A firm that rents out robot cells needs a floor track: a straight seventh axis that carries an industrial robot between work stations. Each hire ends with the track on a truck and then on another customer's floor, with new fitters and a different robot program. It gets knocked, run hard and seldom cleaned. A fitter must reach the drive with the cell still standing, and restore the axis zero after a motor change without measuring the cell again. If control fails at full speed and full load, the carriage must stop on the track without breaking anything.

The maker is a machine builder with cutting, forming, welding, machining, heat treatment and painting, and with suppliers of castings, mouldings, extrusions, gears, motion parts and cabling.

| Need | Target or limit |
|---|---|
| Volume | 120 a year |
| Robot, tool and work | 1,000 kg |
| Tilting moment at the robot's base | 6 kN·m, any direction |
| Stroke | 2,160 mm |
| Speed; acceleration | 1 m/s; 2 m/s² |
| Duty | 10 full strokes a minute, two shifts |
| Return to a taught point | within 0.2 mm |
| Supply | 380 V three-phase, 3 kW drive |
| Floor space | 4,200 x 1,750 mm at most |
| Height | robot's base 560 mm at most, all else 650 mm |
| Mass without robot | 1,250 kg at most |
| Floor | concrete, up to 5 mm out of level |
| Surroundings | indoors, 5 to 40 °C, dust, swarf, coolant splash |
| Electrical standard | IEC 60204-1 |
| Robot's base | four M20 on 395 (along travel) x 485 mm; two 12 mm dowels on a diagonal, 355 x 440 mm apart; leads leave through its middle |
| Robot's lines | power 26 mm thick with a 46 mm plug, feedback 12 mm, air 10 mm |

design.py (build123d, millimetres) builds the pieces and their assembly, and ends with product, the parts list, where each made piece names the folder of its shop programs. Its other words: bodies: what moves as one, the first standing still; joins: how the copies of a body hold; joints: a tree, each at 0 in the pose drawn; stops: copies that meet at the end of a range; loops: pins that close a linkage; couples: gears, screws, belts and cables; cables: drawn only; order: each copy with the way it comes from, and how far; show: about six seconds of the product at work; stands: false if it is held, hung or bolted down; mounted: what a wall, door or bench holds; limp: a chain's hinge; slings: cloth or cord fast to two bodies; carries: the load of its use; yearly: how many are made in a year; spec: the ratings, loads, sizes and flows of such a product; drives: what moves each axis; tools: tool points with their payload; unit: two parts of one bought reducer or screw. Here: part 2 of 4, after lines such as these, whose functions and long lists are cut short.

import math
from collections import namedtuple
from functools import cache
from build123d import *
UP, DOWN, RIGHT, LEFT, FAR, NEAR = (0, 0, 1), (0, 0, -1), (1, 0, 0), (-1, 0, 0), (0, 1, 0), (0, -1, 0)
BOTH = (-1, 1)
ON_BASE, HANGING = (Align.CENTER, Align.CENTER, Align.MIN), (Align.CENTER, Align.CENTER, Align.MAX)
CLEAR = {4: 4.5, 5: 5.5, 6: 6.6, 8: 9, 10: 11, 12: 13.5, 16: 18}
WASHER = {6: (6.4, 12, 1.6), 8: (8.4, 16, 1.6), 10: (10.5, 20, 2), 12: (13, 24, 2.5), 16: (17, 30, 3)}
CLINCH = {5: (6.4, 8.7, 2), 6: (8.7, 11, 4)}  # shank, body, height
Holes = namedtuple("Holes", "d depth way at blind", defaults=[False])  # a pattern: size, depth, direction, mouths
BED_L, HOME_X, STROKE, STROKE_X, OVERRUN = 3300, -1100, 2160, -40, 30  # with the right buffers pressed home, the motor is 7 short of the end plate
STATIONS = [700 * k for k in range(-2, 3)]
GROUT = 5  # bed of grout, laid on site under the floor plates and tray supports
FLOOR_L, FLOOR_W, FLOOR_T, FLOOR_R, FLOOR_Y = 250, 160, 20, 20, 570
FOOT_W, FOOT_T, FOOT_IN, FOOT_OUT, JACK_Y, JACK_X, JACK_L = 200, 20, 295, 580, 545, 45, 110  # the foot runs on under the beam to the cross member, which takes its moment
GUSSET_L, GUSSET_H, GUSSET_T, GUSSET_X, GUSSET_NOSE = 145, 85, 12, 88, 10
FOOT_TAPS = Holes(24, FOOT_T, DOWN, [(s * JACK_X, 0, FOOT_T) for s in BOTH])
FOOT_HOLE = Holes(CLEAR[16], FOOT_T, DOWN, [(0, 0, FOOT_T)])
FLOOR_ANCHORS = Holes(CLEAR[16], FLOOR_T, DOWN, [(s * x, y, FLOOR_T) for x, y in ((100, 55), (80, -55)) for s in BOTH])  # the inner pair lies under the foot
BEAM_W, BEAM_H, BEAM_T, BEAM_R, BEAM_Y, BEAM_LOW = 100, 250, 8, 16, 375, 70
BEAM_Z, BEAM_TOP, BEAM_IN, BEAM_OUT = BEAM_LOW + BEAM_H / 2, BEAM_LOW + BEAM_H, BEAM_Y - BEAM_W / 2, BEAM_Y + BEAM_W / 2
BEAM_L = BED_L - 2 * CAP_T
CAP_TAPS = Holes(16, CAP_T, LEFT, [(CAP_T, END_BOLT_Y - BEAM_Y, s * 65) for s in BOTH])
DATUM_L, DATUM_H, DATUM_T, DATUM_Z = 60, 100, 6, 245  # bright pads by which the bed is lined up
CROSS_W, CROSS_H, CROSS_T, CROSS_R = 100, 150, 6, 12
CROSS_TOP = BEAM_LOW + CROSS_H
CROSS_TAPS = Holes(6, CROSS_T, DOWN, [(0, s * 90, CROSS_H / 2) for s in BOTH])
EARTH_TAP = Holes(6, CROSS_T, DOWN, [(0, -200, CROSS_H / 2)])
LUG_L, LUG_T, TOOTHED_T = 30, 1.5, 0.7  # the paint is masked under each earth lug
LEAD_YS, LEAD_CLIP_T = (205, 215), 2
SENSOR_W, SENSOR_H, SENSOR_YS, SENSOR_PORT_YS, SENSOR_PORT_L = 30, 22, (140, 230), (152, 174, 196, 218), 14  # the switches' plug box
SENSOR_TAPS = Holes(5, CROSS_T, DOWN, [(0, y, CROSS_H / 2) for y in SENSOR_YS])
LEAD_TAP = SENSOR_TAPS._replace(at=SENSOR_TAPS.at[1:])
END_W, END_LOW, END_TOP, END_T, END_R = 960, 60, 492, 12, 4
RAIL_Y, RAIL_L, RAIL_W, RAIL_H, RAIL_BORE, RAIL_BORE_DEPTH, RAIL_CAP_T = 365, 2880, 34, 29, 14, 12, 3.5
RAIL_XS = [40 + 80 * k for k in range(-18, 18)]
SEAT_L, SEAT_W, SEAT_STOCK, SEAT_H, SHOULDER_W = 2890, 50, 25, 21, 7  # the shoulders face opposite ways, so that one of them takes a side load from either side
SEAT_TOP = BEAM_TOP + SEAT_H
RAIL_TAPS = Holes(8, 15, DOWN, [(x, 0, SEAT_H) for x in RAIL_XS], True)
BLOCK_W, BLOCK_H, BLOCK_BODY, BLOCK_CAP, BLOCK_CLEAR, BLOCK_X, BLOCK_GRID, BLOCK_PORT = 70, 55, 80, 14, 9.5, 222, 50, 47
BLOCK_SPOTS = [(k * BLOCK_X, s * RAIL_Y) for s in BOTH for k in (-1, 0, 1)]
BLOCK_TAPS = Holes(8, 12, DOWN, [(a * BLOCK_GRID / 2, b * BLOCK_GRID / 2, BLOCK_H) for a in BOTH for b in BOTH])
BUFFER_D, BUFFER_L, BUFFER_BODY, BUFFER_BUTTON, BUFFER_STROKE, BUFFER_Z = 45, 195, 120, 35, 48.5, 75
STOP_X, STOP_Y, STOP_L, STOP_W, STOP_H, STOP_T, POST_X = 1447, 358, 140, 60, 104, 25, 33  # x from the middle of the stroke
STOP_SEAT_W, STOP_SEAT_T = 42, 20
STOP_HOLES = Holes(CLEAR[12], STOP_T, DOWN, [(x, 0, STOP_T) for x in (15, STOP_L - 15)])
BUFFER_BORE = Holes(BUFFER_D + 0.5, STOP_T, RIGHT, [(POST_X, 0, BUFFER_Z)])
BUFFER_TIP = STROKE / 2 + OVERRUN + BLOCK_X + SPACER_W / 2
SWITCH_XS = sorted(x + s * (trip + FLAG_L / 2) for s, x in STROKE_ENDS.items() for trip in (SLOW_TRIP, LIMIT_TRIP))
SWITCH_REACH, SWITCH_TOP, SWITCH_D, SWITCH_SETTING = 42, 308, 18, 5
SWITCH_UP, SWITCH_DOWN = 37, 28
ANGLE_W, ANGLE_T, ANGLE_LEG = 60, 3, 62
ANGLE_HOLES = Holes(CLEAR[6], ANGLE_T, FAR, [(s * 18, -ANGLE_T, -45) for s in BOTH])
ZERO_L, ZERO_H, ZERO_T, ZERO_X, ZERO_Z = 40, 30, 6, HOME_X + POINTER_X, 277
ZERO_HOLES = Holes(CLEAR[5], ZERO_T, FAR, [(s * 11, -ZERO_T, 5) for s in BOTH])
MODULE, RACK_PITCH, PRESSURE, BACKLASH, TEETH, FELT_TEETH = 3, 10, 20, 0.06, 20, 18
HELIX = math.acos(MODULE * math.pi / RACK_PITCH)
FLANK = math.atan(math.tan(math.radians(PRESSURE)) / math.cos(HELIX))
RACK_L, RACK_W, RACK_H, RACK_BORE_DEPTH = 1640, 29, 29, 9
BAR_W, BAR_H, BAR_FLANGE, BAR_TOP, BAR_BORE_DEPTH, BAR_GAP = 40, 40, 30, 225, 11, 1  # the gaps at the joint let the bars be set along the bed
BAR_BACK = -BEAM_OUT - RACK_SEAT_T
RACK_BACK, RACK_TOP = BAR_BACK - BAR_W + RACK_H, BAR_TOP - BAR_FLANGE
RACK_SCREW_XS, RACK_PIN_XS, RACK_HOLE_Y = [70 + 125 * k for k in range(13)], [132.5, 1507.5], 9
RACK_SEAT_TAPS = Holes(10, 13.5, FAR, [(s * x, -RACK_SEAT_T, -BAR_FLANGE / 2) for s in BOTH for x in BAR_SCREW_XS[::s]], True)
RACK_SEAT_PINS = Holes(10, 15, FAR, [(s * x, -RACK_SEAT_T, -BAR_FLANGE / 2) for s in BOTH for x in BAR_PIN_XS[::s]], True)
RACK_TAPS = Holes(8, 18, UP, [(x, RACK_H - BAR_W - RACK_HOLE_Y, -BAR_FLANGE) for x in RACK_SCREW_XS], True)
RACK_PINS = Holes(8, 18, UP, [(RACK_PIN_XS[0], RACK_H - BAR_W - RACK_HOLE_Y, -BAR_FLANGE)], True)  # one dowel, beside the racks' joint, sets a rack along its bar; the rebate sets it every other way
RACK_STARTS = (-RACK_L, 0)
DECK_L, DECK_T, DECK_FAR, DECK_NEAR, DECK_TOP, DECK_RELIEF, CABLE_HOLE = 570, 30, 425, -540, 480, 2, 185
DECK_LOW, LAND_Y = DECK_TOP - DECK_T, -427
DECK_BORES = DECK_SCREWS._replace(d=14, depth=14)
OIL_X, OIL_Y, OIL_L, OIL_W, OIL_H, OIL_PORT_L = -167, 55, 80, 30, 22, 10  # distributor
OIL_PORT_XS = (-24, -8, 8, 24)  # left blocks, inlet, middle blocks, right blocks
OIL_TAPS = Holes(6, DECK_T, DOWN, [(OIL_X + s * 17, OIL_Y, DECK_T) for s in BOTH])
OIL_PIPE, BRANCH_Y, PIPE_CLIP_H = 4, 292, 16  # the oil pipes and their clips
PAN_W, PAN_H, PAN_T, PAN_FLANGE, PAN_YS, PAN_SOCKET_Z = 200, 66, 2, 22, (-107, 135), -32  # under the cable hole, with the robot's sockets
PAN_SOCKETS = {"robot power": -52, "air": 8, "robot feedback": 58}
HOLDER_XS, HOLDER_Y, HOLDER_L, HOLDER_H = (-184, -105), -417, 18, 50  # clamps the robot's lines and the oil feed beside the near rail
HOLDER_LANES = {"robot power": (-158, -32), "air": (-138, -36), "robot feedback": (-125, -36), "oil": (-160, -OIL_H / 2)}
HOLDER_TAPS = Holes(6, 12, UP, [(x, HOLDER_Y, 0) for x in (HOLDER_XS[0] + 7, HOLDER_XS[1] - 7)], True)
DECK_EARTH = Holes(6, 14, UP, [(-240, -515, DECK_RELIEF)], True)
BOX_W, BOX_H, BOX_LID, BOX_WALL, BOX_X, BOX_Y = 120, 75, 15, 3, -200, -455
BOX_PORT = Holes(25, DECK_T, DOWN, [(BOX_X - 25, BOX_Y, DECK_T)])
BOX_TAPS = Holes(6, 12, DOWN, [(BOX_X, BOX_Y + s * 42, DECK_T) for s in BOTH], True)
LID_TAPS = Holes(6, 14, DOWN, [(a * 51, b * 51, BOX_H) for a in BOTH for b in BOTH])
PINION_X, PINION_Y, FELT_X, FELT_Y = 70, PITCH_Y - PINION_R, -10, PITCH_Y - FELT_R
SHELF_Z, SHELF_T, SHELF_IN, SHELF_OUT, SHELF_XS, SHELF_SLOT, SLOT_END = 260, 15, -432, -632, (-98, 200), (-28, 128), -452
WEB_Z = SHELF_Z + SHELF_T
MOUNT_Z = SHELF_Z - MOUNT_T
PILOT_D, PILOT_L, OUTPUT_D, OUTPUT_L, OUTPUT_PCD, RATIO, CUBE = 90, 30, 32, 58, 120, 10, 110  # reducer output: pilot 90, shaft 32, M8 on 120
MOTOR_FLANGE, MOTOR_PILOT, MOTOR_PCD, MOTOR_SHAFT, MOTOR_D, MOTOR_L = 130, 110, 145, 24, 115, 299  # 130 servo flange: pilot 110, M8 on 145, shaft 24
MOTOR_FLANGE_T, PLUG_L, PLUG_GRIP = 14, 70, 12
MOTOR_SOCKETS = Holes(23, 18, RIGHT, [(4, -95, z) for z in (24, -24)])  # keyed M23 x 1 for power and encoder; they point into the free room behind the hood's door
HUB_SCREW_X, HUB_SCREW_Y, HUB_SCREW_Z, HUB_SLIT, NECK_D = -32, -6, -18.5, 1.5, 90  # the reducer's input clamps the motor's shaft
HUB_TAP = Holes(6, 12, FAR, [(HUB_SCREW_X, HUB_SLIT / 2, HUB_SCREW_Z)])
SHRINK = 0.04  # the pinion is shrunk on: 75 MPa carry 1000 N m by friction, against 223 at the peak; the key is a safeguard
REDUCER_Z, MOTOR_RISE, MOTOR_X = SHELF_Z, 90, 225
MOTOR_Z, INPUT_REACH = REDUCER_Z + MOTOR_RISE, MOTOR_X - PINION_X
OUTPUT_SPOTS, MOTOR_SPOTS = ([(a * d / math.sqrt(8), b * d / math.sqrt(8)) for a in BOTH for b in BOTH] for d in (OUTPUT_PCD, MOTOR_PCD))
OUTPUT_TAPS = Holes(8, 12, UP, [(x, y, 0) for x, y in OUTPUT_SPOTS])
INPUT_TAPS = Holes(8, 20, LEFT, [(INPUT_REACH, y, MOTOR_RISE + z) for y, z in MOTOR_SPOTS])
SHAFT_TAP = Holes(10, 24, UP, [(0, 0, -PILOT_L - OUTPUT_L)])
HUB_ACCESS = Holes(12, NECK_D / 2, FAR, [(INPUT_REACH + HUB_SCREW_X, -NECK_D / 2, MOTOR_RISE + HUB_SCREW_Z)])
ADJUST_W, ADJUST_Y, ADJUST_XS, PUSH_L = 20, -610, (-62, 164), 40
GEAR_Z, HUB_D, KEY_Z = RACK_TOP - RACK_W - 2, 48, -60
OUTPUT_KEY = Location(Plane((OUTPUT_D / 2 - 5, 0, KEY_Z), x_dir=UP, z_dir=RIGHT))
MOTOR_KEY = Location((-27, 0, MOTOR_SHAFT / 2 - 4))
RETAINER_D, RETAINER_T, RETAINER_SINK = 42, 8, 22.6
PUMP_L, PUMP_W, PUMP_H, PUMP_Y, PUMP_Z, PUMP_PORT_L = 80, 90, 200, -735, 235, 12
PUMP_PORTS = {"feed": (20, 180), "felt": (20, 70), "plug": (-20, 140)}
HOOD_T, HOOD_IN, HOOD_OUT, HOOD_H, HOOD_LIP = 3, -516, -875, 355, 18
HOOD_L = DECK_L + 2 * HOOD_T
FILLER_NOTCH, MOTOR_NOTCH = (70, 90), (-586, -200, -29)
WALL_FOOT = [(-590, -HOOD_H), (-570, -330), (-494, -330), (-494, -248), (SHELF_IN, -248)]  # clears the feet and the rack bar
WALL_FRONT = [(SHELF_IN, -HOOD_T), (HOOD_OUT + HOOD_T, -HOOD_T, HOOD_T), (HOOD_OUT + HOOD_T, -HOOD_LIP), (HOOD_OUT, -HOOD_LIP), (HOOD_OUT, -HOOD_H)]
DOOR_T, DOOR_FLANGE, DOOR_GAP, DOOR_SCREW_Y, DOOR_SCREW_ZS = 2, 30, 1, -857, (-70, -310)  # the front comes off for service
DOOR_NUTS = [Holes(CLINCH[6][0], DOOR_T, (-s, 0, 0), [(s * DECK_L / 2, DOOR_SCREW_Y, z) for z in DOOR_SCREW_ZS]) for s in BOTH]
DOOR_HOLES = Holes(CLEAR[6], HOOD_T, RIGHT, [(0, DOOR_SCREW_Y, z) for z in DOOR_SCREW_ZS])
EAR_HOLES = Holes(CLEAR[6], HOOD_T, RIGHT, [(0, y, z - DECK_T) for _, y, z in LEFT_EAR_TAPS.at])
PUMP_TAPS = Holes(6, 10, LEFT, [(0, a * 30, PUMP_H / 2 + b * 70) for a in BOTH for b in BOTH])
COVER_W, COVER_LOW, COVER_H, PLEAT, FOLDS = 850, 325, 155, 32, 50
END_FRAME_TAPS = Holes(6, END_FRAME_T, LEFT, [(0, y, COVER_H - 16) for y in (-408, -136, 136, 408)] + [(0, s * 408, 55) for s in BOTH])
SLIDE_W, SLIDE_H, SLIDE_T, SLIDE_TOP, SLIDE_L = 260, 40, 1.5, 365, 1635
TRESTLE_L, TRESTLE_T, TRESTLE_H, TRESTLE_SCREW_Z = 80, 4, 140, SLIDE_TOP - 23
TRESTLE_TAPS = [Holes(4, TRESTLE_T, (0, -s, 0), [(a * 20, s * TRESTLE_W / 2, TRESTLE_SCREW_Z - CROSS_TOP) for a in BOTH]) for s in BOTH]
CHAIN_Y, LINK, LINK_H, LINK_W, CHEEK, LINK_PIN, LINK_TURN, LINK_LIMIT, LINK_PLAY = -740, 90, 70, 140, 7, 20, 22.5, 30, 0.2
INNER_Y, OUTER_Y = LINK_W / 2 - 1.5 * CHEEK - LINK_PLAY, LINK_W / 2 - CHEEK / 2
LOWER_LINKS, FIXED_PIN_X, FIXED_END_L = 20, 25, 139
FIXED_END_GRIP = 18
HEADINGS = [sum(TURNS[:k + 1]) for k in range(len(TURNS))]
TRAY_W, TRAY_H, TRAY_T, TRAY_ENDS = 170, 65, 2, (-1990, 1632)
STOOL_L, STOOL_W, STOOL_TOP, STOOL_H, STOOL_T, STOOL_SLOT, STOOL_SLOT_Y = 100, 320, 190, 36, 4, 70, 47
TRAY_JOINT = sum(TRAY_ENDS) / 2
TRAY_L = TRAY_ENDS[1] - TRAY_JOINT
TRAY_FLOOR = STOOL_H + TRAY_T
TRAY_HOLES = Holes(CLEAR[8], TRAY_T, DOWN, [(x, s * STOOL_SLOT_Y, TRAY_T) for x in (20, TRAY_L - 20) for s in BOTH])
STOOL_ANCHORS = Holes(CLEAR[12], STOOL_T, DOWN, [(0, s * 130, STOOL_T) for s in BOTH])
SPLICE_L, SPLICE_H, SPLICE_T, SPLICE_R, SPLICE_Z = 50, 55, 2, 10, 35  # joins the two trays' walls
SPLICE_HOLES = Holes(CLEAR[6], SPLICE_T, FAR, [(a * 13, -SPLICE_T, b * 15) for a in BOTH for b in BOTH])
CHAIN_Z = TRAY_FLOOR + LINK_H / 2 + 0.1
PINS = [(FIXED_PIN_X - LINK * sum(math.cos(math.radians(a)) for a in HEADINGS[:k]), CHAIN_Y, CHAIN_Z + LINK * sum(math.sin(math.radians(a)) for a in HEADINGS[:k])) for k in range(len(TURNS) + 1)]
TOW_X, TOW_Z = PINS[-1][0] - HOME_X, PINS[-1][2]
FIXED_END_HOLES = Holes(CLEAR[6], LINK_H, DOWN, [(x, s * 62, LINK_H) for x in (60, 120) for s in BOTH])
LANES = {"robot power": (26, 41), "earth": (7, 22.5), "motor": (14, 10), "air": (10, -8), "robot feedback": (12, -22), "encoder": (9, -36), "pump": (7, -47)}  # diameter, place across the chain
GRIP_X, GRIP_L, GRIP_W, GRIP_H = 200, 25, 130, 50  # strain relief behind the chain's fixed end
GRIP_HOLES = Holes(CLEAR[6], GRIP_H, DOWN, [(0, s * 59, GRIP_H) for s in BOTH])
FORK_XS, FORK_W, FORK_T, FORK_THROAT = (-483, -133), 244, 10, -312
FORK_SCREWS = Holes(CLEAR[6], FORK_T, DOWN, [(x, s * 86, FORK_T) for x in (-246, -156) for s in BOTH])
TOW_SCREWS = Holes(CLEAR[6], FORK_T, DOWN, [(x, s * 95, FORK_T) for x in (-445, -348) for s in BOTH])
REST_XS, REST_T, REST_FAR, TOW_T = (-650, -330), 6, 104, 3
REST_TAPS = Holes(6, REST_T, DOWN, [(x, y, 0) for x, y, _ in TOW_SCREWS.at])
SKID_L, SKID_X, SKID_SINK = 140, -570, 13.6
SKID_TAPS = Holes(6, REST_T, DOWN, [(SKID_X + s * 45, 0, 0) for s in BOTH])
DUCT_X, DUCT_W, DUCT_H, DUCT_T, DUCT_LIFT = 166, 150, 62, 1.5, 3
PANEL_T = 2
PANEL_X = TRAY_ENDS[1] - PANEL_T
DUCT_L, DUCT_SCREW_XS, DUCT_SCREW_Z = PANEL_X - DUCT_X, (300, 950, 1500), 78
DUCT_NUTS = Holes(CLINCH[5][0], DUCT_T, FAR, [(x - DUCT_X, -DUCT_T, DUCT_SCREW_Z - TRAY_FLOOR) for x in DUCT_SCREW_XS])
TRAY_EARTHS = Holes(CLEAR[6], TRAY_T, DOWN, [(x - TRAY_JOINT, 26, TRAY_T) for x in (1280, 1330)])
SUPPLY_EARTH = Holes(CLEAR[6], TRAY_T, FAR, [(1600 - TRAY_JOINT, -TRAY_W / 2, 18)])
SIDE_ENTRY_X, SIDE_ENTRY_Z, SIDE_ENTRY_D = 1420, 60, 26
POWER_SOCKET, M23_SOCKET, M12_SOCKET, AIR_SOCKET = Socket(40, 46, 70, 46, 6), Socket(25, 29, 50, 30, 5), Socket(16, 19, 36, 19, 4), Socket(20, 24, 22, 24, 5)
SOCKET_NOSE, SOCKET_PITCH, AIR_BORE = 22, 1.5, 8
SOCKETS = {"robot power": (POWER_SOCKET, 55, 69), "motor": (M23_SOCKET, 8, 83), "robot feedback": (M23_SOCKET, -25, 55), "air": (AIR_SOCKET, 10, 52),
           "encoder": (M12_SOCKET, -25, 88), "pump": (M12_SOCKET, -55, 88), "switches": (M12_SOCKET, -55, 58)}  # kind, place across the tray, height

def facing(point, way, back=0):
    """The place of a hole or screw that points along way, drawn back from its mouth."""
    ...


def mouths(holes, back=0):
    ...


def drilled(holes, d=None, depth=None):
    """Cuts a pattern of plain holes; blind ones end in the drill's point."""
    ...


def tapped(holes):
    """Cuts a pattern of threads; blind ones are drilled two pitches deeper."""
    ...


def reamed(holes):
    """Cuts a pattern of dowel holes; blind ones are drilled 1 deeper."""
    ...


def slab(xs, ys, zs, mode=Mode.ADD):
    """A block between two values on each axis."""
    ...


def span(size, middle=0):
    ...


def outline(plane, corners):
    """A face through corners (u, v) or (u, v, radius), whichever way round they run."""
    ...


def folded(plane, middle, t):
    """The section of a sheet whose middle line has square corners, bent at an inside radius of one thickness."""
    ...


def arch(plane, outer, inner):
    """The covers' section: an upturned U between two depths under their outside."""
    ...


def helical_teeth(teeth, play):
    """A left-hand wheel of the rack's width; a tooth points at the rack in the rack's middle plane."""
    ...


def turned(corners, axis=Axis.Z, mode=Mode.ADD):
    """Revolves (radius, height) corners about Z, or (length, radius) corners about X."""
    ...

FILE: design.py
def make_right_hood_wall():
    edge, low, high = MOTOR_NOTCH
    with BuildPart() as wall:
        extrude(outline(Plane.YZ, WALL_FRONT + WALL_FOOT + [(SHELF_IN, low), (edge, low, 10), (edge, high, 10), (SHELF_IN, high)]), HOOD_T)
        slab((0, HOOD_T), span(FILLER_NOTCH[1], PUMP_Y), (-20, 0), Mode.SUBTRACT)
        drilled(EAR_HOLES)
        drilled(DOOR_HOLES)
        drilled(Holes(CLEAR[6], HOOD_T, RIGHT, [(0, PUMP_Y + y, PUMP_Z + z - DECK_TOP) for _, y, z in PUMP_TAPS.at]))
    return wall.part


def make_hood_door():
    side, front, back = (DECK_L - DOOR_T) / 2, HOOD_OUT + DOOR_T / 2, HOOD_OUT + DOOR_FLANGE
    with BuildPart() as door:
        extrude(folded(Plane.XY.offset(-HOOD_H), [(-side, back), (-side, front), (side, front), (side, back)], DOOR_T), HOOD_H - HOOD_LIP - DOOR_GAP)
        for holes in DOOR_NUTS:
            drilled(holes)
    return door.part


# The chain's fork, tray and duct

def make_chain_fork():
    (tip, heel), w, gap = FORK_XS, FORK_W / 2, LINK_W / 2
    with BuildPart() as fork:
        extrude(outline(Plane.XY, [(tip, -w, 3), (heel, -w, 6), (heel, w, 6), (tip, w, 3), (tip, gap), (FORK_THROAT, gap, 8), (FORK_THROAT, -gap, 8), (tip, -gap)]), FORK_T)
        drilled(FORK_SCREWS)
        drilled(TOW_SCREWS)
    return fork.part


def make_chain_rest():
    (tip, heel), w, gap = REST_XS, FORK_W / 2, LINK_W / 2
    with BuildPart() as rest:
        side = [(tip, -w, 6), (heel, -w, 3), (heel, -gap), (FORK_XS[0], -gap, 5), (FORK_XS[0], gap, 5), (heel, gap), (heel, w, 3), (FORK_XS[0], w), (FORK_XS[0], REST_FAR), (tip, REST_FAR, 6)]
        extrude(outline(Plane.XY, side), -REST_T)
        tapped(REST_TAPS)
        tapped(SKID_TAPS)
    return rest.part


def make_chain_skid():
    with BuildPart() as skid:
        with BuildSketch():
            with Locations((SKID_X, 0)):
                RectangleRounded(SKID_L, LINK_W, 5)
        extrude(amount=FORK_T)
        with Locations(*[(x, y, FORK_T) for x, y, _ in SKID_TAPS.at]):
            CounterSinkHole(CLEAR[6] / 2, SKID_SINK / 2, counter_sink_angle=90)
    return skid.part


def tray_section():
    side, low = (TRAY_W - TRAY_T) / 2, TRAY_T / 2
    return folded(Plane.YZ, [(-side, TRAY_H), (-side, low), (side, low), (side, TRAY_H)], TRAY_T)


def splice_holes(x):
    return Holes(CLEAR[6], TRAY_W, FAR, [(x + a, -TRAY_W / 2, SPLICE_Z + z) for a, _, z in SPLICE_HOLES.at if 0 < x + a < TRAY_L])


def make_left_tray():
    with BuildPart() as tray:
        extrude(tray_section(), TRAY_L)
        drilled(TRAY_HOLES)
        drilled(splice_holes(TRAY_L))
    return tray.part


def make_right_tray():
    with BuildPart() as tray:
        extrude(tray_section(), TRAY_L)
        drilled(TRAY_HOLES)
        drilled(Holes(CLEAR[6], TRAY_T, UP, [(FIXED_PIN_X + x - TRAY_JOINT, y, 0) for x, y, _ in FIXED_END_HOLES.at]))
        drilled(Holes(CLEAR[6], TRAY_T, UP, [(GRIP_X - TRAY_JOINT, y, 0) for _, y, _ in GRIP_HOLES.at]))
        drilled(splice_holes(0))
        drilled(TRAY_EARTHS)
        drilled(SUPPLY_EARTH)
        drilled(Holes(CLEAR[5], TRAY_T, NEAR, [(x - TRAY_JOINT, TRAY_W / 2, DUCT_SCREW_Z - STOOL_H) for x in DUCT_SCREW_XS]))
        drilled(Holes(SIDE_ENTRY_D, TRAY_T, NEAR, [(SIDE_ENTRY_X - TRAY_JOINT, TRAY_W / 2, SIDE_ENTRY_Z - STOOL_H)]))
    return tray.part


def make_tray_splice():
    with BuildPart() as splice:
        with BuildSketch(Plane.XZ):
            RectangleRounded(SPLICE_L, SPLICE_H, SPLICE_R)
        extrude(amount=SPLICE_T)
        drilled(SPLICE_HOLES)
    return splice.part


def make_tray_support():
    end, side, low, top = STOOL_W / 2, (STOOL_TOP - STOOL_T) / 2, STOOL_T / 2, STOOL_H - GROUT - STOOL_T / 2
    with BuildPart() as support:
        extrude(folded(Plane.YZ, [(-end, low), (-side, low), (-side, top), (side, top), (side, low), (end, low)], STOOL_T), STOOL_L / 2, both=True)
        with BuildSketch():
            with GridLocations(0, 2 * STOOL_SLOT_Y, 1, 2):
                SlotOverall(STOOL_SLOT, CLEAR[8])
        extrude(amount=STOOL_H, mode=Mode.SUBTRACT)
        drilled(STOOL_ANCHORS)
    return support.part


def make_duct_cover():
    far, near, top = -DUCT_T / 2, DUCT_T / 2 - DUCT_W, DUCT_H - DUCT_T / 2
    with BuildPart() as cover:
        extrude(folded(Plane.YZ, [(far, DUCT_LIFT), (far, top), (near, top), (near, 0)], DUCT_T), DUCT_L)
        slab(span(SIDE_ENTRY_D + 10, SIDE_ENTRY_X - DUCT_X), (-DUCT_T, 0), (0, SIDE_ENTRY_Z - TRAY_FLOOR + SIDE_ENTRY_D / 2 + 5), Mode.SUBTRACT)
        drilled(DUCT_NUTS)
    return cover.part


def make_connector_panel():
    """It is welded into the tray's end, which it closes."""
    side, top = TRAY_W / 2 - TRAY_T, STOOL_H + TRAY_H
    with BuildPart() as panel:
        extrude(outline(Plane.YZ, [(-side, TRAY_FLOOR, TRAY_T), (side, TRAY_FLOOR, TRAY_T), (side, top), (-side, top)]), PANEL_T)
        for kind, y, z in SOCKETS.values():
            drilled(Holes(kind.thread + 0.5, PANEL_T, RIGHT, [(0, y, z)]))
    return panel.part


# Bought units

def rail_section(play):
    w, waist, h = RAIL_W / 2 + play, 12 + play, RAIL_H + play
    half = [(w - 1, 0), (w, 1), (w, 9), (waist, 13 - play), (waist, 17 - play), (w, 21 - play), (w, 25 + play), (w - 4, h)]
    return outline(Plane.YZ, half + [(-y, z) for y, z in half[::-1]])


def make_rail():
    with BuildPart() as rail:
        extrude(rail_section(0), RAIL_L / 2, both=True)
        with Locations(*[(x, 0, RAIL_H) for x in RAIL_XS]):
            CounterBoreHole(CLEAR[8] / 2, RAIL_BORE / 2, RAIL_BORE_DEPTH)
    return rail.part


def make_rail_cap():
    r = RAIL_BORE / 2 + 0.02
    with BuildPart() as cap:
        turned([(0, -RAIL_CAP_T), (r - 0.4, -RAIL_CAP_T), (r, 0.4 - RAIL_CAP_T), (r, 0), (0, 0)])
    return cap.part


def make_guide_block():
    capped = BLOCK_BODY + 2 * BLOCK_CAP
    with BuildPart() as block:
        slab(span(BLOCK_BODY), span(BLOCK_W), (BLOCK_CLEAR, BLOCK_H))
        chamfer(block.edges().filter_by(Axis.X), 1)
        slab(span(capped), span(BLOCK_W - 3), (BLOCK_CLEAR, BLOCK_H - 2))  # ball return caps
        slab(span(capped + 4), span(BLOCK_W - 6), (BLOCK_CLEAR, BLOCK_H - 5))  # wipers
        with Locations((BLOCK_PORT, 0, BLOCK_H - 2)):
            Cylinder(4, 10, align=ON_BASE)  # oil port
        extrude(rail_section(0.04), capped, both=True, mode=Mode.SUBTRACT)
        tapped(BLOCK_TAPS)
    return block.part


def make_rack():
    """Right-hand teeth, facing away from the bed; each end lies in the middle of a gap. It comes with two pilot holes; the one beside the joint is reamed with the bar for the dowel, the other is spare."""
    slant, line = RACK_W * math.tan(HELIX), MODULE - RACK_H
    flanks = [(RACK_PITCH / 4 - 1.25 * MODULE * math.tan(FLANK), line + 1.25 * MODULE), (RACK_PITCH / 4 + MODULE * math.tan(FLANK), -RACK_H)]
    tooth = flanks + [(RACK_PITCH - x, y) for x, y in flanks[::-1]]
    teeth = [(k * RACK_PITCH + x + slant / 2, y) for k in range(-2, RACK_L // RACK_PITCH + 2) for x, y in tooth]
    holes = Holes(10, RACK_W, UP, [(x, -RACK_HOLE_Y, -RACK_W) for x in RACK_SCREW_XS])
    with BuildPart() as rack:
        extrude(outline(Plane.XY, teeth + [(teeth[-1][0], 0), (teeth[0][0], 0)]), math.hypot(slant, RACK_W), dir=(-slant, 0, -RACK_W))
        for waste in ((-50, 0), (RACK_L, RACK_L + 50)):
            slab(waste, (-50, 50), (-50, 50), Mode.SUBTRACT)
        drilled(holes)
        drilled(holes, 15, RACK_BORE_DEPTH)
        reamed(Holes(8, RACK_W, UP, [(x, -RACK_HOLE_Y, -RACK_W) for x in RACK_PIN_XS]))
    return rack.part


def make_pinion():
    top = REDUCER_Z - PILOT_L - GEAR_Z
    with BuildPart() as pinion:
        add(helical_teeth(TEETH, BACKLASH))
        Cylinder(HUB_D / 2, top, align=ON_BASE)
        with Locations((0, 0, top)):
            CounterSinkHole(OUTPUT_D / 2, OUTPUT_D / 2 + 0.5, counter_sink_angle=90)
        slab((0, OUTPUT_D / 2 + 3.3), span(10), (0, top), Mode.SUBTRACT)  # DIN 6885 keyway
    return pinion.part


def make_felt_pinion():
    with BuildPart() as pinion:
        add(helical_teeth(FELT_TEETH, 2 * BACKLASH))
        Hole(6.03)
    return pinion.part


@cache
def make_key(w, h, length):
    with BuildPart() as key:
        with BuildSketch():
            SlotOverall(length, w)
        extrude(amount=h)
    return key.part


def make_reducer():
    """Right-angle housing: output pilot down, input flange toward the motor."""
    with BuildPart() as housing:
        with Locations((0, 0, MOTOR_RISE)):
            Box(CUBE, CUBE, CUBE + 6)
        fillet(housing.edges().filter_by(Axis.X), 12)
        with BuildSketch():
            RectangleRounded(102, 102, 8)
        extrude(amount=OUTPUT_TAPS.depth)
        turned([(0, -PILOT_L + 1), (PILOT_D / 2 - 1, -PILOT_L + 1), (PILOT_D / 2 - 0.015, 2 - PILOT_L), (PILOT_D / 2 - 0.015, 0), (48, 0), (48, MOTOR_RISE), (0, MOTOR_RISE)])
        with BuildSketch(Plane.YZ.offset(INPUT_REACH)):
            with Locations((0, MOTOR_RISE)):
                RectangleRounded(MOTOR_FLANGE, MOTOR_FLANGE, 12)
        extrude(amount=-INPUT_TAPS.depth)
        with mouths(HUB_ACCESS):
            Cylinder(9, 20, align=HANGING)
        with Locations(facing((INPUT_REACH, 0, MOTOR_RISE), LEFT)):
            Cylinder(NECK_D / 2, INPUT_REACH, align=HANGING)
            Cylinder(MOTOR_PILOT / 2, 6, align=HANGING, mode=Mode.SUBTRACT)
            Cylinder(20.03, 20, align=HANGING, mode=Mode.SUBTRACT)
            Cylinder(15.03, INPUT_REACH, align=HANGING, mode=Mode.SUBTRACT)
        with Locations(facing((INPUT_REACH - 20, 0, MOTOR_RISE), LEFT)):
            Cylinder(28, 50, align=HANGING, mode=Mode.SUBTRACT)
        turned([(0, -PILOT_L), (20.03, -PILOT_L), (20.03, 50), (46, 50), (46, 105), (0, 105)], mode=Mode.SUBTRACT)
        drilled(HUB_ACCESS)
        tapped(OUTPUT_TAPS)
        tapped(INPUT_TAPS)
    return housing.part


def make_reducer_output():
    end = -PILOT_L - OUTPUT_L
    with BuildPart() as shaft:
        r = (OUTPUT_D + SHRINK) / 2
        turned([(0, end), (r - 1, end), (r, end + 1), (r, -PILOT_L), (20, -PILOT_L), (20, 50.1), (45, 50.1), (45, 74), (22, 78), (0, 78)])
        add(OUTPUT_KEY * make_key(10, 8, 50), mode=Mode.SUBTRACT)
        tapped(SHAFT_TAP)
    return shaft.part


def make_reducer_input():
    with BuildPart() as shaft:
        back = -INPUT_REACH
        turned([(back + 22, 0), (back + 22, 11), (back + 45, 15), (-69.9, 15), (-69.9, 25), (-20.1, 25), (-20.1, 20), (-8, 20), (-8, MOTOR_SHAFT / 2), (-54, MOTOR_SHAFT / 2), (-54, 0)], Axis.X)
        slab((-54, 0), span(8), (0, MOTOR_SHAFT / 2 + 3.3), Mode.SUBTRACT)
        slab((-46, 0), span(HUB_SLIT), (-30, 0), Mode.SUBTRACT)  # the hub's two slits
        slab((-46, HUB_SLIT - 46), span(60), (-30, 0), Mode.SUBTRACT)
        drilled(Holes(11, 25, NEAR, [(HUB_SCREW_X, HUB_SCREW_Y, HUB_SCREW_Z)]))
        drilled(Holes(CLEAR[6], -HUB_SCREW_Y, NEAR, [(HUB_SCREW_X, 0, HUB_SCREW_Z)]))
        tapped(HUB_TAP)
    return shaft.part


def make_servo_motor():
    """Stator and housing, with the brake and the encoder under the rear cap."""
    r, pilot = MOTOR_D / 2, MOTOR_PILOT / 2 - 0.015
    with BuildPart() as motor:
        with BuildSketch(Plane.YZ):
            RectangleRounded(MOTOR_FLANGE, MOTOR_FLANGE, 12)
            with Locations(*MOTOR_SPOTS):
                Circle(CLEAR[8] / 2, mode=Mode.SUBTRACT)
        extrude(amount=MOTOR_FLANGE_T)
        turned([(-5, 0), (-5, pilot - 0.5), (-4.5, pilot), (1, pilot), (1, 48), (55, 48), (59, 36), (87, 36), (111, r, 40), (168, r), (170, r - 2), (172, r), (MOTOR_L, r, 4), (MOTOR_L, 0)], Axis.X)
        for middle, size in (((91, 11, 60), (40, 60, 76)), ((38, -70, 0), (32, 84, 80))):  # the terminal box, and the sockets' housing
            with Locations(middle):
                housing = Box(*size, mode=Mode.PRIVATE)
            add(housing.fillet(12, housing.edges().filter_by(Axis.X)))
        with mouths(MOTOR_SOCKETS):
            Cylinder(MOTOR_SOCKETS.d / 2, MOTOR_SOCKETS.depth, align=HANGING)
        turned([(-5, 0), (-5, 12.53), (115, 12.53), (115, 31), (235, 31), (235, 12.53), (281, 12.53), (281, 0)], Axis.X, Mode.SUBTRACT)
    return motor.part


def make_motor_plug():
    """Coupling ring, body and gland."""
    with BuildPart() as plug:
        turned([(MOTOR_SOCKETS.d / 2, 0), (14, 0), (14, 22), (12.5, 22), (12.5, 56), (10, 60), (10, PLUG_L), (0, PLUG_L), (0, PLUG_GRIP), (MOTOR_SOCKETS.d / 2, PLUG_GRIP)])
    return plug.part


def make_access_plug():
    r = HUB_ACCESS.d / 2 + 0.02
    with BuildPart() as plug:
        turned([(0, -8), (r - 0.5, -8), (r, -7.5), (r, 0), (r + 1, 0), (r + 1, 1.5), (0, 1.5)])
    return plug.part


def make_motor_rotor():
    with BuildPart() as rotor:
        r = MOTOR_SHAFT / 2 - 0.01
        turned([(-50, 0), (-50, r - 1), (-49, r), (-4, r), (-4, 12.5), (115.1, 12.5), (115.1, 30), (234.9, 30), (234.9, 12.5), (279, 12.5), (279, 0)], Axis.X)
        add(MOTOR_KEY * make_key(8, 7, 36), mode=Mode.SUBTRACT)
    return rotor.part


def make_oil_pump():
    with BuildPart() as pump:
        slab((-PUMP_L, 0), span(PUMP_W), (0, PUMP_H))
        fillet(pump.edges().filter_by(Axis.Z), 8)
        with Locations((-34, 0, PUMP_H)):
            Cylinder(22, 16, align=ON_BASE)  # filler cap
        with Locations(*[facing((-PUMP_L, y, z), RIGHT) for y, z in PUMP_PORTS.values()]):
            Cylinder(7, PUMP_PORT_L, align=ON_BASE)
        tapped(PUMP_TAPS)
    return pump.part


def make_oil_distributor():
    with BuildPart() as block:
        Box(OIL_L, OIL_W, OIL_H, align=HANGING)
        with Locations(*[facing((x, s * OIL_W / 2, -OIL_H / 2), (0, -s, 0)) for x in OIL_PORT_XS for s in BOTH if (x, s) != (OIL_PORT_XS[1], 1)]):
            Cylinder(4.5, OIL_PORT_L, align=ON_BASE)
        drilled(Holes(CLEAR[6], OIL_H, DOWN, [(x - OIL_X, 0, 0) for x, _, _ in OIL_TAPS.at]))
    return block.part


def make_pipe_clip(lanes):
    """A comb that holds the oil pipes under the carriage plate."""
    with BuildPart() as clip:
        Box(2 * max(lanes) + 14, 12, PIPE_CLIP_H, align=HANGING)
        for x in lanes:
            drilled(Holes(OIL_PIPE + 0.2, 12, FAR, [(x, -6, -OIL_H / 2)]))
        drilled(Holes(CLEAR[5], PIPE_CLIP_H, DOWN, [(0, 0, 0)]))
    return clip.part

def make_cable_holder():
    with BuildPart() as holder:
        slab(HOLDER_XS, span(HOLDER_L, HOLDER_Y), (-HOLDER_H, 0))
        for line, (x, z) in HOLDER_LANES.items():
            drilled(Holes((LANES[line][0] if line in LANES else OIL_PIPE) + 0.2, HOLDER_L, FAR, [(x, HOLDER_Y - HOLDER_L / 2, z)]))
        drilled(Holes(CLEAR[6], HOLDER_H, DOWN, HOLDER_TAPS.at))
    return holder.part


def make_oil_fitting():
    with BuildPart() as fitting:
        with BuildSketch():
            RegularPolygon(5, 6, major_radius=False)
        extrude(amount=14)
        Cylinder(3, 5, align=HANGING)
        Hole(1.25)
    return fitting.part


def make_buffer():
    """Button, rod and threaded body."""
    nose, r, button = BUFFER_BODY - BUFFER_L, BUFFER_D / 2, BUFFER_BUTTON / 2
    with BuildPart() as buffer:  # the rod is drawn out and in one piece with the body
        turned([(0, 0), (button, 0, 2), (button, nose + BUFFER_STROKE), (7, nose + BUFFER_STROKE), (7, nose), (r - 1, nose), (r, nose - 1), (r, 1 - BUFFER_L), (r - 1, -BUFFER_L), (0, -BUFFER_L)])
    return buffer.part


def make_limit_switch():
    with BuildPart() as switch:
        turned([(0, -SWITCH_DOWN - 12), (5, -SWITCH_DOWN - 12), (6, -SWITCH_DOWN), (SWITCH_D / 2, -SWITCH_DOWN), (SWITCH_D / 2, SWITCH_UP, 1), (0, SWITCH_UP)])
    return switch.part


def make_sensor_box():
    (first, last), z = SENSOR_YS, SENSOR_H / 2
    with BuildPart() as box:
        slab(span(SENSOR_W), (first - 6, last + 6), (0, SENSOR_H))
        with Locations(*[facing((-SENSOR_W / 2, y, z), RIGHT) for y in SENSOR_PORT_YS], facing((SENSOR_W / 2, (first + last) / 2, z), LEFT)):
            Cylinder(7.5, SENSOR_PORT_L, align=ON_BASE)  # keyed M12 plugs
        drilled(Holes(CLEAR[5], SENSOR_H, UP, [(0, y, 0) for y in SENSOR_YS]))
    return box.part


def make_junction_box():
    with BuildPart() as box:
        with BuildSketch():
            RectangleRounded(BOX_W, BOX_W, 6)
        extrude(amount=BOX_H)
        with BuildSketch(Plane.XY.offset(BOX_WALL)):
            Rectangle(BOX_W - 2 * BOX_WALL, BOX_W - 2 * BOX_WALL)
            with GridLocations(BOX_W - 12, BOX_W - 12, 2, 2):
                RectangleRounded(22, 22, 6, mode=Mode.SUBTRACT)
        extrude(amount=BOX_H, mode=Mode.SUBTRACT)
        slab(span(BOX_W - 2), span(44), (50, 70))  # terminal rail
        for d, holes in ((BOX_PORT.d, BOX_PORT), (CLEAR[6], BOX_TAPS)):
            drilled(Holes(d, BOX_WALL, UP, [(x - BOX_X, y - BOX_Y, 0) for x, y, _ in holes.at]))
        tapped(LID_TAPS)
    return box.part


def make_junction_lid():
    with BuildPart() as lid:
        with BuildSketch():
            RectangleRounded(BOX_W, BOX_W, 6)
        extrude(amount=BOX_LID)
        fillet(lid.edges().group_by(Axis.Z)[-1], 2)
        slab(span(84), span(BOX_W - 2 * BOX_WALL), (0, BOX_LID - BOX_WALL), Mode.SUBTRACT)
        with Locations(*[(x, y, BOX_LID) for x, y, _ in LID_TAPS.at]):
            CounterBoreHole(CLEAR[6] / 2, 5.5, 6)
    return lid.part


def make_bellows(length):
    """Fifty folds between two cuffs; every fifth crest has a stiffener that rides on the cover support."""
    cuff, pitch = 1, (length - 2) / FOLDS
    wall = min(1.8 * PLEAT / pitch, 9)
    depth = math.sqrt((PLEAT - 1) ** 2 - (pitch / 2) ** 2) - wall
    crests = [cuff + k * pitch for k in range(FOLDS + 1)]
    with BuildPart() as bellows:
        loft([arch(Plane.YZ.offset(cuff + k * pitch / 2), 0.5 + k % 2 * depth, 0.5 + k % 2 * depth + wall) for k in range(2 * FOLDS + 1)], ruled=True)
        for x in (0, length - cuff):
            extrude(arch(Plane.YZ.offset(x), 0, PLEAT), cuff)
        scales = [corner for a, b in zip(crests, crests[1:]) for corner in ((a, COVER_H + 0.4), (b, COVER_H + 1.4))]
        extrude(outline(Plane.XZ, [(cuff, COVER_H - 0.8), *scales, (length - cuff, COVER_H - 0.8)]), COVER_W / 2, both=True)
        with Locations(*[(x, 0, COVER_H - 1) for x in crests[5:-1:5]]):
            Box(1, SLIDE_W - 20, COVER_LOW + COVER_H - SLIDE_TOP - 1.2, align=HANGING)
    return bellows.part


def link_cheeks(y, length):
    with BuildSketch(Plane.XZ.offset(-y)) as cheek:
        with Locations((-length / 2, 0)):
            SlotCenterToCenter(abs(length), LINK_H)
    return cheek.sketch


def link_lids(middle):
    """Lids on the loop's outside and its inside, bars that carry them, and a divider between power and signal."""
    inside, edge = 2 * INNER_Y - CHEEK - 2 * LINK_PLAY, LINK_H / 2
    slab(span(84, middle), span(inside), (5 - edge, 9 - edge))
    slab(span(71.5, middle), span(inside), (edge - 5, edge - 1))
    for z in ((5 - edge, 9 - edge), (edge - 5, edge - 1)):
        slab(span(18, middle), span(LINK_W - 2), z)
    slab(span(20, middle), span(2), (6 - edge, edge - 2))


def link_pins(xs, mode=Mode.ADD):
    with Locations(*[facing((x, s * LINK_W / 2, 0), (0, -s, 0)) for x in xs for s in BOTH]):
        Cylinder(LINK_PIN / 2 + LINK_PLAY * (mode == Mode.SUBTRACT), CHEEK + 2 * LINK_PLAY, align=HANGING, mode=mode)


def make_outer_link():
    with BuildPart() as link:
        for s in BOTH:
            extrude(link_cheeks(s * OUTER_Y, LINK), CHEEK / 2, both=True)
        link_lids(-LINK / 2)
        link_pins((0, -LINK), Mode.SUBTRACT)
    return link.part


def make_inner_link():
    with BuildPart() as link:
        for s in BOTH:
            extrude(link_cheeks(s * INNER_Y, LINK), CHEEK / 2, both=True)
            slab(span(18, -LINK / 2), (s * INNER_Y, s * LINK_W / 2), span(LINK_H))
        link_lids(-LINK / 2)
        link_pins((0, -LINK))
    return link.part


def make_fixed_end():
    """The chain's end frame in the tray, with a plate below and above the cables."""
    low = TRAY_FLOOR - CHAIN_Z
    holes = FIXED_END_HOLES._replace(at=[(x, y, low + z) for x, y, z in FIXED_END_HOLES.at])
    with BuildPart() as end:
        for s in BOTH:
            extrude(link_cheeks(s * INNER_Y, -LINK / 2), CHEEK / 2, both=True)
            slab((37, FIXED_END_L), (s * (LINK_W / 2 - 15), s * LINK_W / 2), (low, low + LINK_H))
        for z in ((low + 5, low + 9), (low + LINK_H - 5, low + LINK_H - 1)):
            slab((10, FIXED_END_L), span(LINK_W - 29), z)
        link_pins((0,))
        drilled(holes)
        drilled(holes, 11, LINK_H - FIXED_END_GRIP)
    return end.part


def make_near_tow_bracket():
    """The chain's steel end bracket; its stud is the last link's pin."""
    cheek, rise = -LINK_W / 2 - LINK_PLAY, TOW_Z - DECK_TOP - FORK_T
    with BuildPart() as bracket:
        side = outline(Plane.XZ.offset(-cheek), [(TOW_X - 18, rise - 18, 12), (TOW_X + 25, 0), (REST_XS[1], 0), (REST_XS[1], 14), (TOW_X + 25, rise + 18), (TOW_X - 18, rise + 18, 12)])
        extrude(side, TOW_T)
        slab((TOW_X + 25, REST_XS[1]), (cheek, -110), (0, TOW_T))
        with Locations(facing((TOW_X, cheek, rise), FAR)):
            Cylinder(LINK_PIN / 2, CHEEK, align=HANGING)
        drilled(Holes(CLEAR[6], TOW_T, UP, [(x, y, 0) for x, y, _ in TOW_SCREWS.at if y < 0]))
    return bracket.part


def make_far_tow_bracket():
    with BuildPart() as bracket:
        add(make_near_tow_bracket())
        mirror(about=Plane.XZ, mode=Mode.REPLACE)
    return bracket.part


def make_grommet(length, width, wall, bores):
    """bores: the diameter and the place of each opening."""
    with BuildPart() as grommet:
        for grow, low, high in ((5, -1.5, 0), (0, 0, wall), (5, wall, wall + 1.5)):
            with BuildSketch(Plane.XY.offset(low)):
                SlotOverall(length + grow, width + grow) if length > width else Circle((width + grow) / 2)
            extrude(amount=high - low)
        for d, lane in bores:
            drilled(Holes(d + 0.5, wall + 3, UP, [(lane, 0, -1.5)]))
    return grommet.part


def make_cable_clamp():
    with BuildPart() as clamp:
        Box(GRIP_L, GRIP_W, GRIP_H, align=ON_BASE)
        for d, lane in LANES.values():
            drilled(Holes(d + 0.2, GRIP_L, RIGHT, [(-GRIP_L / 2, lane, CHAIN_Z - TRAY_FLOOR)]))
        drilled(GRIP_HOLES)
    return clamp.part


def make_cable_clip():
    """Its arch holds the switches' leads down on a cross member."""
    room, (first, last), (_, y, _) = 7, LEAD_YS, LEAD_TAP.at[0]
    with BuildPart() as clip:
        slab(span(12), (first - 6, y + 7), (0, room + LEAD_CLIP_T))
        slab(span(12), (first - 3, last + 3), (0, room), Mode.SUBTRACT)
        slab(span(12), (last + 6, y + 7), (LEAD_CLIP_T, room + LEAD_CLIP_T), Mode.SUBTRACT)
        drilled(Holes(CLEAR[5], LEAD_CLIP_T, UP, [(0, y, 0)]))
    return clip.part


def make_socket(kind):
    """Gland, closed back, and a threaded nose with a keyed mouth; the air coupling is bored through."""
    r, body, mouth = kind.thread / 2, kind.body / 2, kind.thread / 2 - 2.5
    with BuildPart() as socket:
        turned([(0, -kind.back), (0.7 * body, -kind.back), (0.7 * body, 10 - kind.back), (body, 14 - kind.back), (body, 0), (r, 0),
                (r, SOCKET_NOSE - 0.5), (r - 0.5, SOCKET_NOSE), (mouth, SOCKET_NOSE), (mouth, SOCKET_NOSE - 10), (0, SOCKET_NOSE - 10)])
        if kind == AIR_SOCKET:
            Hole(AIR_BORE / 2)
        else:
            slab(span(2), (mouth - 1.5, mouth + 1), (SOCKET_NOSE - 10, SOCKET_NOSE - 1))
    return socket.part


def make_socket_nut(kind):
    with BuildPart() as nut:
        with BuildSketch():
            RegularPolygon(kind.af / 2, 6, major_radius=False)
            Circle(kind.thread / 2, mode=Mode.SUBTRACT)
        extrude(amount=kind.nut)
    return nut.part


def make_earth_lug():
    with BuildPart() as lug:
        Cylinder(6.5, LUG_T, align=ON_BASE)
        slab((0, 16), span(8), (0, LUG_T))
        slab((14, LUG_L), span(9), (0, 9))
        Hole(3.2)
    return lug.part


# Standard parts

def hex_socket(af, top, depth):
    with BuildSketch(Plane.XY.offset(top)) as socket:
        RegularPolygon(af / 2, 6, major_radius=False)
    return Solid.extrude(socket.sketch.face(), (0, 0, -depth))


def shank(d, length):
    return [(0, -length), (d / 2 - 0.6, -length), (d / 2, 0.6 - length)]


@cache
def make_cap_screw(d, length):
    head, af = {4: (7, 3), 5: (8.5, 4), 6: (10, 5), 8: (13, 6), 10: (16, 8), 12: (18, 10), 16: (24, 14)}[d]
    with BuildPart() as screw:
        turned([*shank(d, length), (d / 2, 0), (head / 2, 0), (head / 2, 0.9 * d), (head / 2 - 0.09 * d, d), (0, d)])
        add(hex_socket(af, d, 0.55 * d), mode=Mode.SUBTRACT)
    return screw.part


@cache
def make_button_screw(d, length):
    head, high, af = {4: (7.6, 2.2, 2.5), 5: (9.5, 2.75, 3), 6: (10.5, 3.3, 4), 8: (14, 4.4, 5)}[d]
    with BuildPart() as screw:
        turned([*shank(d, length), (d / 2, 0), (head / 2, 0), (head / 2, 0.4 * high, 0.3 * high), (0.62 * af, high), (0, high)])
        add(hex_socket(af, high, 0.6 * high), mode=Mode.SUBTRACT)
    return screw.part


@cache
def make_sunk_screw(d, length):
    with BuildPart() as screw:
        turned([*shank(d, length), (d / 2, -0.62 * d), (1.12 * d, 0), (0, 0)])
        add(hex_socket({6: 4, 10: 6}[d], 0, 0.4 * d), mode=Mode.SUBTRACT)
    return screw.part


@cache
def make_set_screw(d, length):
    with BuildPart() as screw:
        turned([*shank(d, length), (d / 2, 0), (0, 0)])
        add(hex_socket(d / 2, 0, 0.6 * d), mode=Mode.SUBTRACT)
    return screw.part


@cache
def make_anchor_stud(d, length):
    with BuildPart() as stud:  # drawn from the floor up, without the length in its sleeve, which ends flush with the concrete
        turned([(0, 0), (d / 2, 0), (d / 2, length - 1), (d / 2 - 1, length), (0, length)])
        add(hex_socket(d / 2, length, 0.5 * d), mode=Mode.SUBTRACT)  # the stud is unscrewed when the track leaves
    return stud.part


@cache
def make_nut(d):
    af, high = {6: (10, 5.2), 8: (13, 6.8), 12: (18, 10.8), 16: (24, 14.8), 18: (24, 4), 24: (36, 21.5)}[d]
    with BuildPart() as nut:
        with BuildSketch():
            RegularPolygon(af / 2, 6, major_radius=False)
        extrude(amount=high)
        turned([(d / 2, 0), (0.48 * af, 0), (0.6 * af, 0.07 * af), (0.6 * af, high - 0.07 * af), (0.48 * af, high), (d / 2, high)], mode=Mode.INTERSECT)
    return nut.part


@cache
def make_lock_nut(d):
    collar, top, high = {6: (9.4, 8, 7), 8: (12.2, 10.4, 9.2), 12: (16.9, 14.4, 14.4)}[d]
    with BuildPart() as nut:
        add(make_nut(d))
        low = nut.part.bounding_box().max.Z
        turned([(d / 2, low), (collar / 2, low), (top / 2, high), (d / 2, high)])
    return nut.part


@cache
def make_washer(bore, outside, t):
    with BuildPart() as washer:
        Cylinder(outside / 2, t, align=ON_BASE)
        Hole(bore / 2)
    return washer.part


@cache
def make_clinch_nut(d):
    neck, body, high = CLINCH[d]
    with BuildPart() as nut:
        turned([(d / 2, -0.9), (neck / 2, -0.9), (neck / 2, 0), (body / 2, 0), (body / 2, high), (d / 2, high)])
    return nut.part


@cache
def make_dowel(d, length):
    with BuildPart() as dowel:
        Cylinder(d / 2, length, align=ON_BASE)
        chamfer(dowel.edges().filter_by(GeomType.CIRCLE), d / 10)
    return dowel.part


# Where the copies stand

def over(holes, back, *places):
    """Screws, nuts or washers on a pattern of holes, drawn back from their mouths."""
    return [place * facing(point, holes.way, back) for place in places for point in holes.at]


def under(holes, depth, *places):
    """The same from the pattern's other side."""
    return [place * Rot(180, 0, 0) for place in over(holes, -depth, *places)]


def on_carriage(x, y, z):
    return Location((HOME_X + x, y, z))


def bulkhead(*lines, out=0):
    """The sockets of those lines in the connector panel, or their nuts."""
    return [Location(Plane((PANEL_X + out, CHAIN_Y + y, z), x_dir=FAR, z_dir=RIGHT)) for _, y, z in map(SOCKETS.get, lines)]


def outlet(line, out=0):
    """The same in the cable pan."""
    return [DECK * Location(Plane((PAN_SOCKETS[line], PAN_YS[0] + out, PAN_SOCKET_Z), x_dir=LEFT, z_dir=FAR))]


HALF_TURNS = [Rot(0, 0, 0), Rot(0, 0, 180)]
FEET = [turn * Location((x, JACK_Y, BEAM_LOW - FOOT_T)) for turn in HALF_TURNS for x in STATIONS]
FLOORS = [turn * Location((x, FLOOR_Y, GROUT)) for turn in HALF_TURNS for x in STATIONS]
CROSSES = [Location((x, 0, CROSS_TOP - CROSS_H / 2)) for x in STATIONS]
CAPS = [turn * Location((BEAM_L / 2, s * BEAM_Y, BEAM_Z), (180 * (s < 0), 0, 0)) for turn in HALF_TURNS for s in BOTH]
SEATS = [Pos(STROKE_X, 0, 0) * turn * Location((0, RAIL_Y, BEAM_TOP)) for turn in HALF_TURNS]
RACK_SEAT = Location((0, -BEAM_OUT, BAR_TOP))
BARS = [Location((x, BAR_BACK, BAR_TOP)) for x in RACK_STARTS]
TRESTLES = [Location((x, 0, CROSS_TOP)) for x in STATIONS]
STOPS = [Pos(STROKE_X, 0, 0) * turn * Location((STOP_X, s * STOP_Y, BEAM_TOP + STOP_SEAT_T)) for turn in HALF_TURNS for s in BOTH]
ANGLES = [Location((x, BEAM_IN, SWITCH_TOP)) for x in SWITCH_XS]
SWITCHES = [angle * Pos(0, -SWITCH_REACH, 0) for angle in ANGLES]
ZERO = Location((ZERO_X, -BEAM_OUT, ZERO_Z))
END_FRAMES = [turn * Location((BED_L / 2, 0, COVER_LOW)) for turn in HALF_TURNS]
STOOLS = [Location((x, CHAIN_Y, GROUT)) for x in (TRAY_ENDS[0], TRAY_JOINT, TRAY_ENDS[1])]
TRAYS = [Location((x, CHAIN_Y, STOOL_H)) for x in (TRAY_ENDS[0], TRAY_JOINT)]
SPLICES = [Location((TRAY_JOINT, CHAIN_Y, STOOL_H + SPLICE_Z)) * turn * Pos(0, -TRAY_W / 2, 0) for turn in HALF_TURNS]
EARTHS = [CROSSES[-1] * Pos(EARTH_TAP.at[0]), *[TRAYS[1] * Pos(point) * turn for point, turn in zip(TRAY_EARTHS.at, HALF_TURNS[::-1])], TRAYS[1] * Pos(SUPPLY_EARTH.at[0]) * Rot(90, 0, 0)]
DUCT = Location((DUCT_X, CHAIN_Y + TRAY_W / 2 - TRAY_T, TRAY_FLOOR))
FIXED_END, GRIP = (Location((x, CHAIN_Y, TRAY_FLOOR)) for x in (FIXED_PIN_X, GRIP_X))
LINKS = [Location(pin, (0, heading, 0)) for pin, heading in zip(PINS, HEADINGS)]
DECK, TOP, SHELF, WEBS, MOUNT = (on_carriage(0, 0, z) for z in (DECK_LOW, DECK_TOP, SHELF_Z, WEB_Z, MOUNT_Z))
DECK_LUG = DECK * Pos(DECK_EARTH.at[0]) * Rot(180, 0, 90)
REDUCER, MOTOR = on_carriage(PINION_X, PINION_Y, REDUCER_Z), on_carriage(MOTOR_X, PINION_Y, MOTOR_Z)
AXLE, ADJUSTER = on_carriage(FELT_X, FELT_Y, MOUNT_Z), on_carriage(0, ADJUST_Y, SHELF_Z - ADJUST_W)
FORK, BOX = on_carriage(0, CHAIN_Y, DECK_TOP), on_carriage(BOX_X, BOX_Y, DECK_TOP)
LEFT_WALL, PUMP = on_carriage(-HOOD_L / 2, 0, DECK_TOP), on_carriage(DECK_L / 2, PUMP_Y, PUMP_Z)
BLOCK_TURNS = [0 if x < 0 else 180 for x, _ in BLOCK_SPOTS]
SPACERS = [on_carriage(x, y, SEAT_TOP + BLOCK_H) for x, y in BLOCK_SPOTS]

PLACES = {
    "Floor plate": FLOORS,
    "Floor anchor": [floor * Pos(x, y, -GROUT) for floor in FLOORS for x, y, _ in FLOOR_ANCHORS.at],
    "Anchor washer": over(FLOOR_ANCHORS, 0, *FLOORS),
    "Anchor nut": over(FLOOR_ANCHORS, WASHER[16][2], *FLOORS),
    "Near beam": [Location((0, -BEAM_Y, BEAM_Z))],
    "Far beam": [Location((0, BEAM_Y, BEAM_Z))],
    "Cross member": CROSSES,
    "Beam cap": CAPS,
    "Datum pad": [Location((s * (BEAM_L / 2 - DATUM_L / 2 - 8), BEAM_OUT, DATUM_Z)) for s in BOTH],
    "Rail seat": SEATS,
    "Rack seat": [RACK_SEAT],
    "Foot": FEET,
    "Gusset": [foot * Pos(s * GUSSET_X, BEAM_OUT - JACK_Y, FOOT_T) for foot in FEET for s in BOTH],
    "Levelling screw": over(FOOT_TAPS, GROUT + FLOOR_T + JACK_L - BEAM_LOW, *FEET),
    "Levelling nut": over(FOOT_TAPS, 0, *FEET),
    "Hold-down washer": over(FOOT_HOLE, 0, *FEET),
    "Hold-down screw": over(FOOT_HOLE, WASHER[16][2], *FEET),
    "Rail": [seat * Pos(0, 0, SEAT_H) for seat in SEATS],
    "Rail screw": over(RAIL_TAPS, RAIL_H - RAIL_BORE_DEPTH, *SEATS),
    "Rail cap": over(RAIL_TAPS, RAIL_H, *SEATS),
    "Left rack bar": BARS[1:],
    "Rack bar": BARS[1:],
    "Rack": [Location((x, RACK_BACK, RACK_TOP)) for x in RACK_STARTS],
    "Rack screw": over(RACK_TAPS, RACK_W - RACK_BORE_DEPTH, *BARS),
    "Rack dowel": over(RACK_PINS._replace(at=[(s * x, y, z) for s in BOTH for x, y, z in RACK_PINS.at]), 1 - RACK_PINS.depth, BARS[1]),
    "Bar screw": over(RACK_SEAT_TAPS, BAR_W - BAR_BORE_DEPTH, RACK_SEAT),
    "Bar dowel": over(RACK_SEAT_PINS, 1 - RACK_SEAT_PINS.depth, RACK_SEAT),
    "Trestle": TRESTLES,
    "Trestle screw": over(CROSS_TAPS, TRESTLE_T, *CROSSES),
    "Cover support": [turn * Pos(0, 0, SLIDE_TOP) for turn in HALF_TURNS],
    "Support screw": [place for holes in TRESTLE_TAPS for place in over(holes, SLIDE_T, *TRESTLES)],
    "Earth lug": EARTHS,
    "Earth washer": [earth * Pos(0, 0, LUG_T) for earth in EARTHS],
    "Earth screw": [earth * Pos(0, 0, LUG_T + TOOTHED_T) for earth in EARTHS],
    "Earth nut": [earth * Pos(0, 0, -TRAY_T) * Rot(180, 0, 0) for earth in EARTHS[1:]],
    "Cable clip": [cross * Pos(0, 0, CROSS_H / 2) for cross in CROSSES[1:-1]],
    "Clip screw": over(LEAD_TAP, LEAD_CLIP_T, *CROSSES[1:-1]),
    "Sensor box": [CROSSES[-1] * Pos(0, 0, CROSS_H / 2)],
    "Sensor box screw": over(SENSOR_TAPS, SENSOR_H, CROSSES[-1]),
    "Switch bracket": ANGLES,
    "Switch bracket screw": over(ANGLE_HOLES, 0, *ANGLES),
    "Limit switch": SWITCHES,
    "Switch nut": [switch * Pos(0, 0, z) for z in (0, -ANGLE_T - 4) for switch in SWITCHES],
    "Zero block": [ZERO],
    "Zero block screw": over(ZERO_HOLES, 0, ZERO),
    "Stop seat": [stop * Pos(0, 0, -STOP_SEAT_T) for stop in STOPS],
    "Stop foot": STOPS,
    "Stop post": STOPS,
    "Stop screw": over(STOP_HOLES, 0, *STOPS),
    "Buffer": [stop * facing((BUFFER_TIP - STOP_X, 0, BUFFER_Z), RIGHT) for stop in STOPS],
    "Buffer ring": over(BUFFER_BORE, 0, *STOPS) + under(BUFFER_BORE, STOP_T, *STOPS),
    "End plate": [turn * Pos(BED_L / 2, 0, 0) for turn in HALF_TURNS],
    "End washer": over(CAP_TAPS, END_T, *CAPS),
    "End bolt": over(CAP_TAPS, END_T + WASHER[16][2], *CAPS),
    "End frame": END_FRAMES,
    "End frame screw": over(END_FRAME_TAPS, END_T, *END_FRAMES),
    "Tray support": STOOLS,
    "Tray anchor": [stool * Pos(x, y, -GROUT) for stool in STOOLS for x, y, _ in STOOL_ANCHORS.at],
    "Tray anchor nut": over(STOOL_ANCHORS, 0, *STOOLS),
    "Left tray": TRAYS[:1],
    "Right tray": TRAYS[1:],
    "Tray screw": over(TRAY_HOLES, 0, *TRAYS),
    "Tray nut": under(TRAY_HOLES, TRAY_T + STOOL_T, *TRAYS),
    "Tray grommet": [facing((SIDE_ENTRY_X, CHAIN_Y + TRAY_W / 2, SIDE_ENTRY_Z), FAR)],
    "Tray splice": SPLICES,
    "Splice screw": over(SPLICE_HOLES, 0, *SPLICES),
    "Splice nut": under(SPLICE_HOLES, SPLICE_T + TRAY_T, *SPLICES),
    "Connector panel": [Location((PANEL_X, CHAIN_Y, 0))],
    "Power socket": bulkhead("robot power"),
    "Motor socket": bulkhead("motor"),
    "Feedback socket": bulkhead("robot feedback"),
    "Encoder socket": bulkhead("encoder"),
    "Pump socket": bulkhead("pump"),
    "Signal socket": bulkhead("switches"),
    "Air coupling": bulkhead("air"),
    "Power socket nut": bulkhead("robot power", out=PANEL_T),
    "Socket nut": bulkhead("motor", "robot feedback", out=PANEL_T),
    "Signal socket nut": bulkhead("encoder", "pump", "switches", out=PANEL_T),
    "Air coupling nut": bulkhead("air", out=PANEL_T),
    "Duct cover": [DUCT],
    "Duct nut": over(DUCT_NUTS, 0, DUCT),
    "Duct screw": under(DUCT_NUTS, DUCT_T + TRAY_T, DUCT),
    "Fixed chain end": [Location(PINS[0])],
    "Fixed end screw": over(FIXED_END_HOLES, FIXED_END_GRIP - LINK_H, FIXED_END),
    "Fixed end nut": under(FIXED_END_HOLES, LINK_H + TRAY_T, FIXED_END),
    "Cable clamp": [GRIP],
    "Cable clamp screw": over(GRIP_HOLES, 0, GRIP),
    "Cable clamp nut": under(GRIP_HOLES, GRIP_H + TRAY_T, GRIP),
    "Outer link": LINKS[::2],
    "Inner link": LINKS[1::2],
    "Pinion": [on_carriage(PINION_X, PINION_Y, GEAR_Z)],
    "Reducer output": [REDUCER],
    "Pinion key": [REDUCER * OUTPUT_KEY],
    "Pinion retainer": [on_carriage(PINION_X, PINION_Y, GEAR_Z - RETAINER_T)],
    "Retainer screw": [facing((HOME_X + PINION_X, PINION_Y, GEAR_Z - RETAINER_T + 0.1), UP)],
    "Reducer input": [MOTOR],
    "Hub screw": over(HUB_TAP, HUB_SLIT / 2 - HUB_SCREW_Y, MOTOR),
    "Motor rotor": [MOTOR],
    "Motor key": [MOTOR * MOTOR_KEY],
    "Felt pinion": [on_carriage(FELT_X, FELT_Y, GEAR_Z)],
}
ON_CARRIAGE = {
    "Guide block": [on_carriage(x, y, SEAT_TOP) * Rot(0, 0, turn) for (x, y), turn in zip(BLOCK_SPOTS, BLOCK_TURNS)],
    "Datum spacer": SPACERS[:3],
    "Block spacer": SPACERS[3:],
    "Carriage plate": [DECK],
    "Block screw": over(DECK_BORES, -DECK_BORES.depth, DECK),
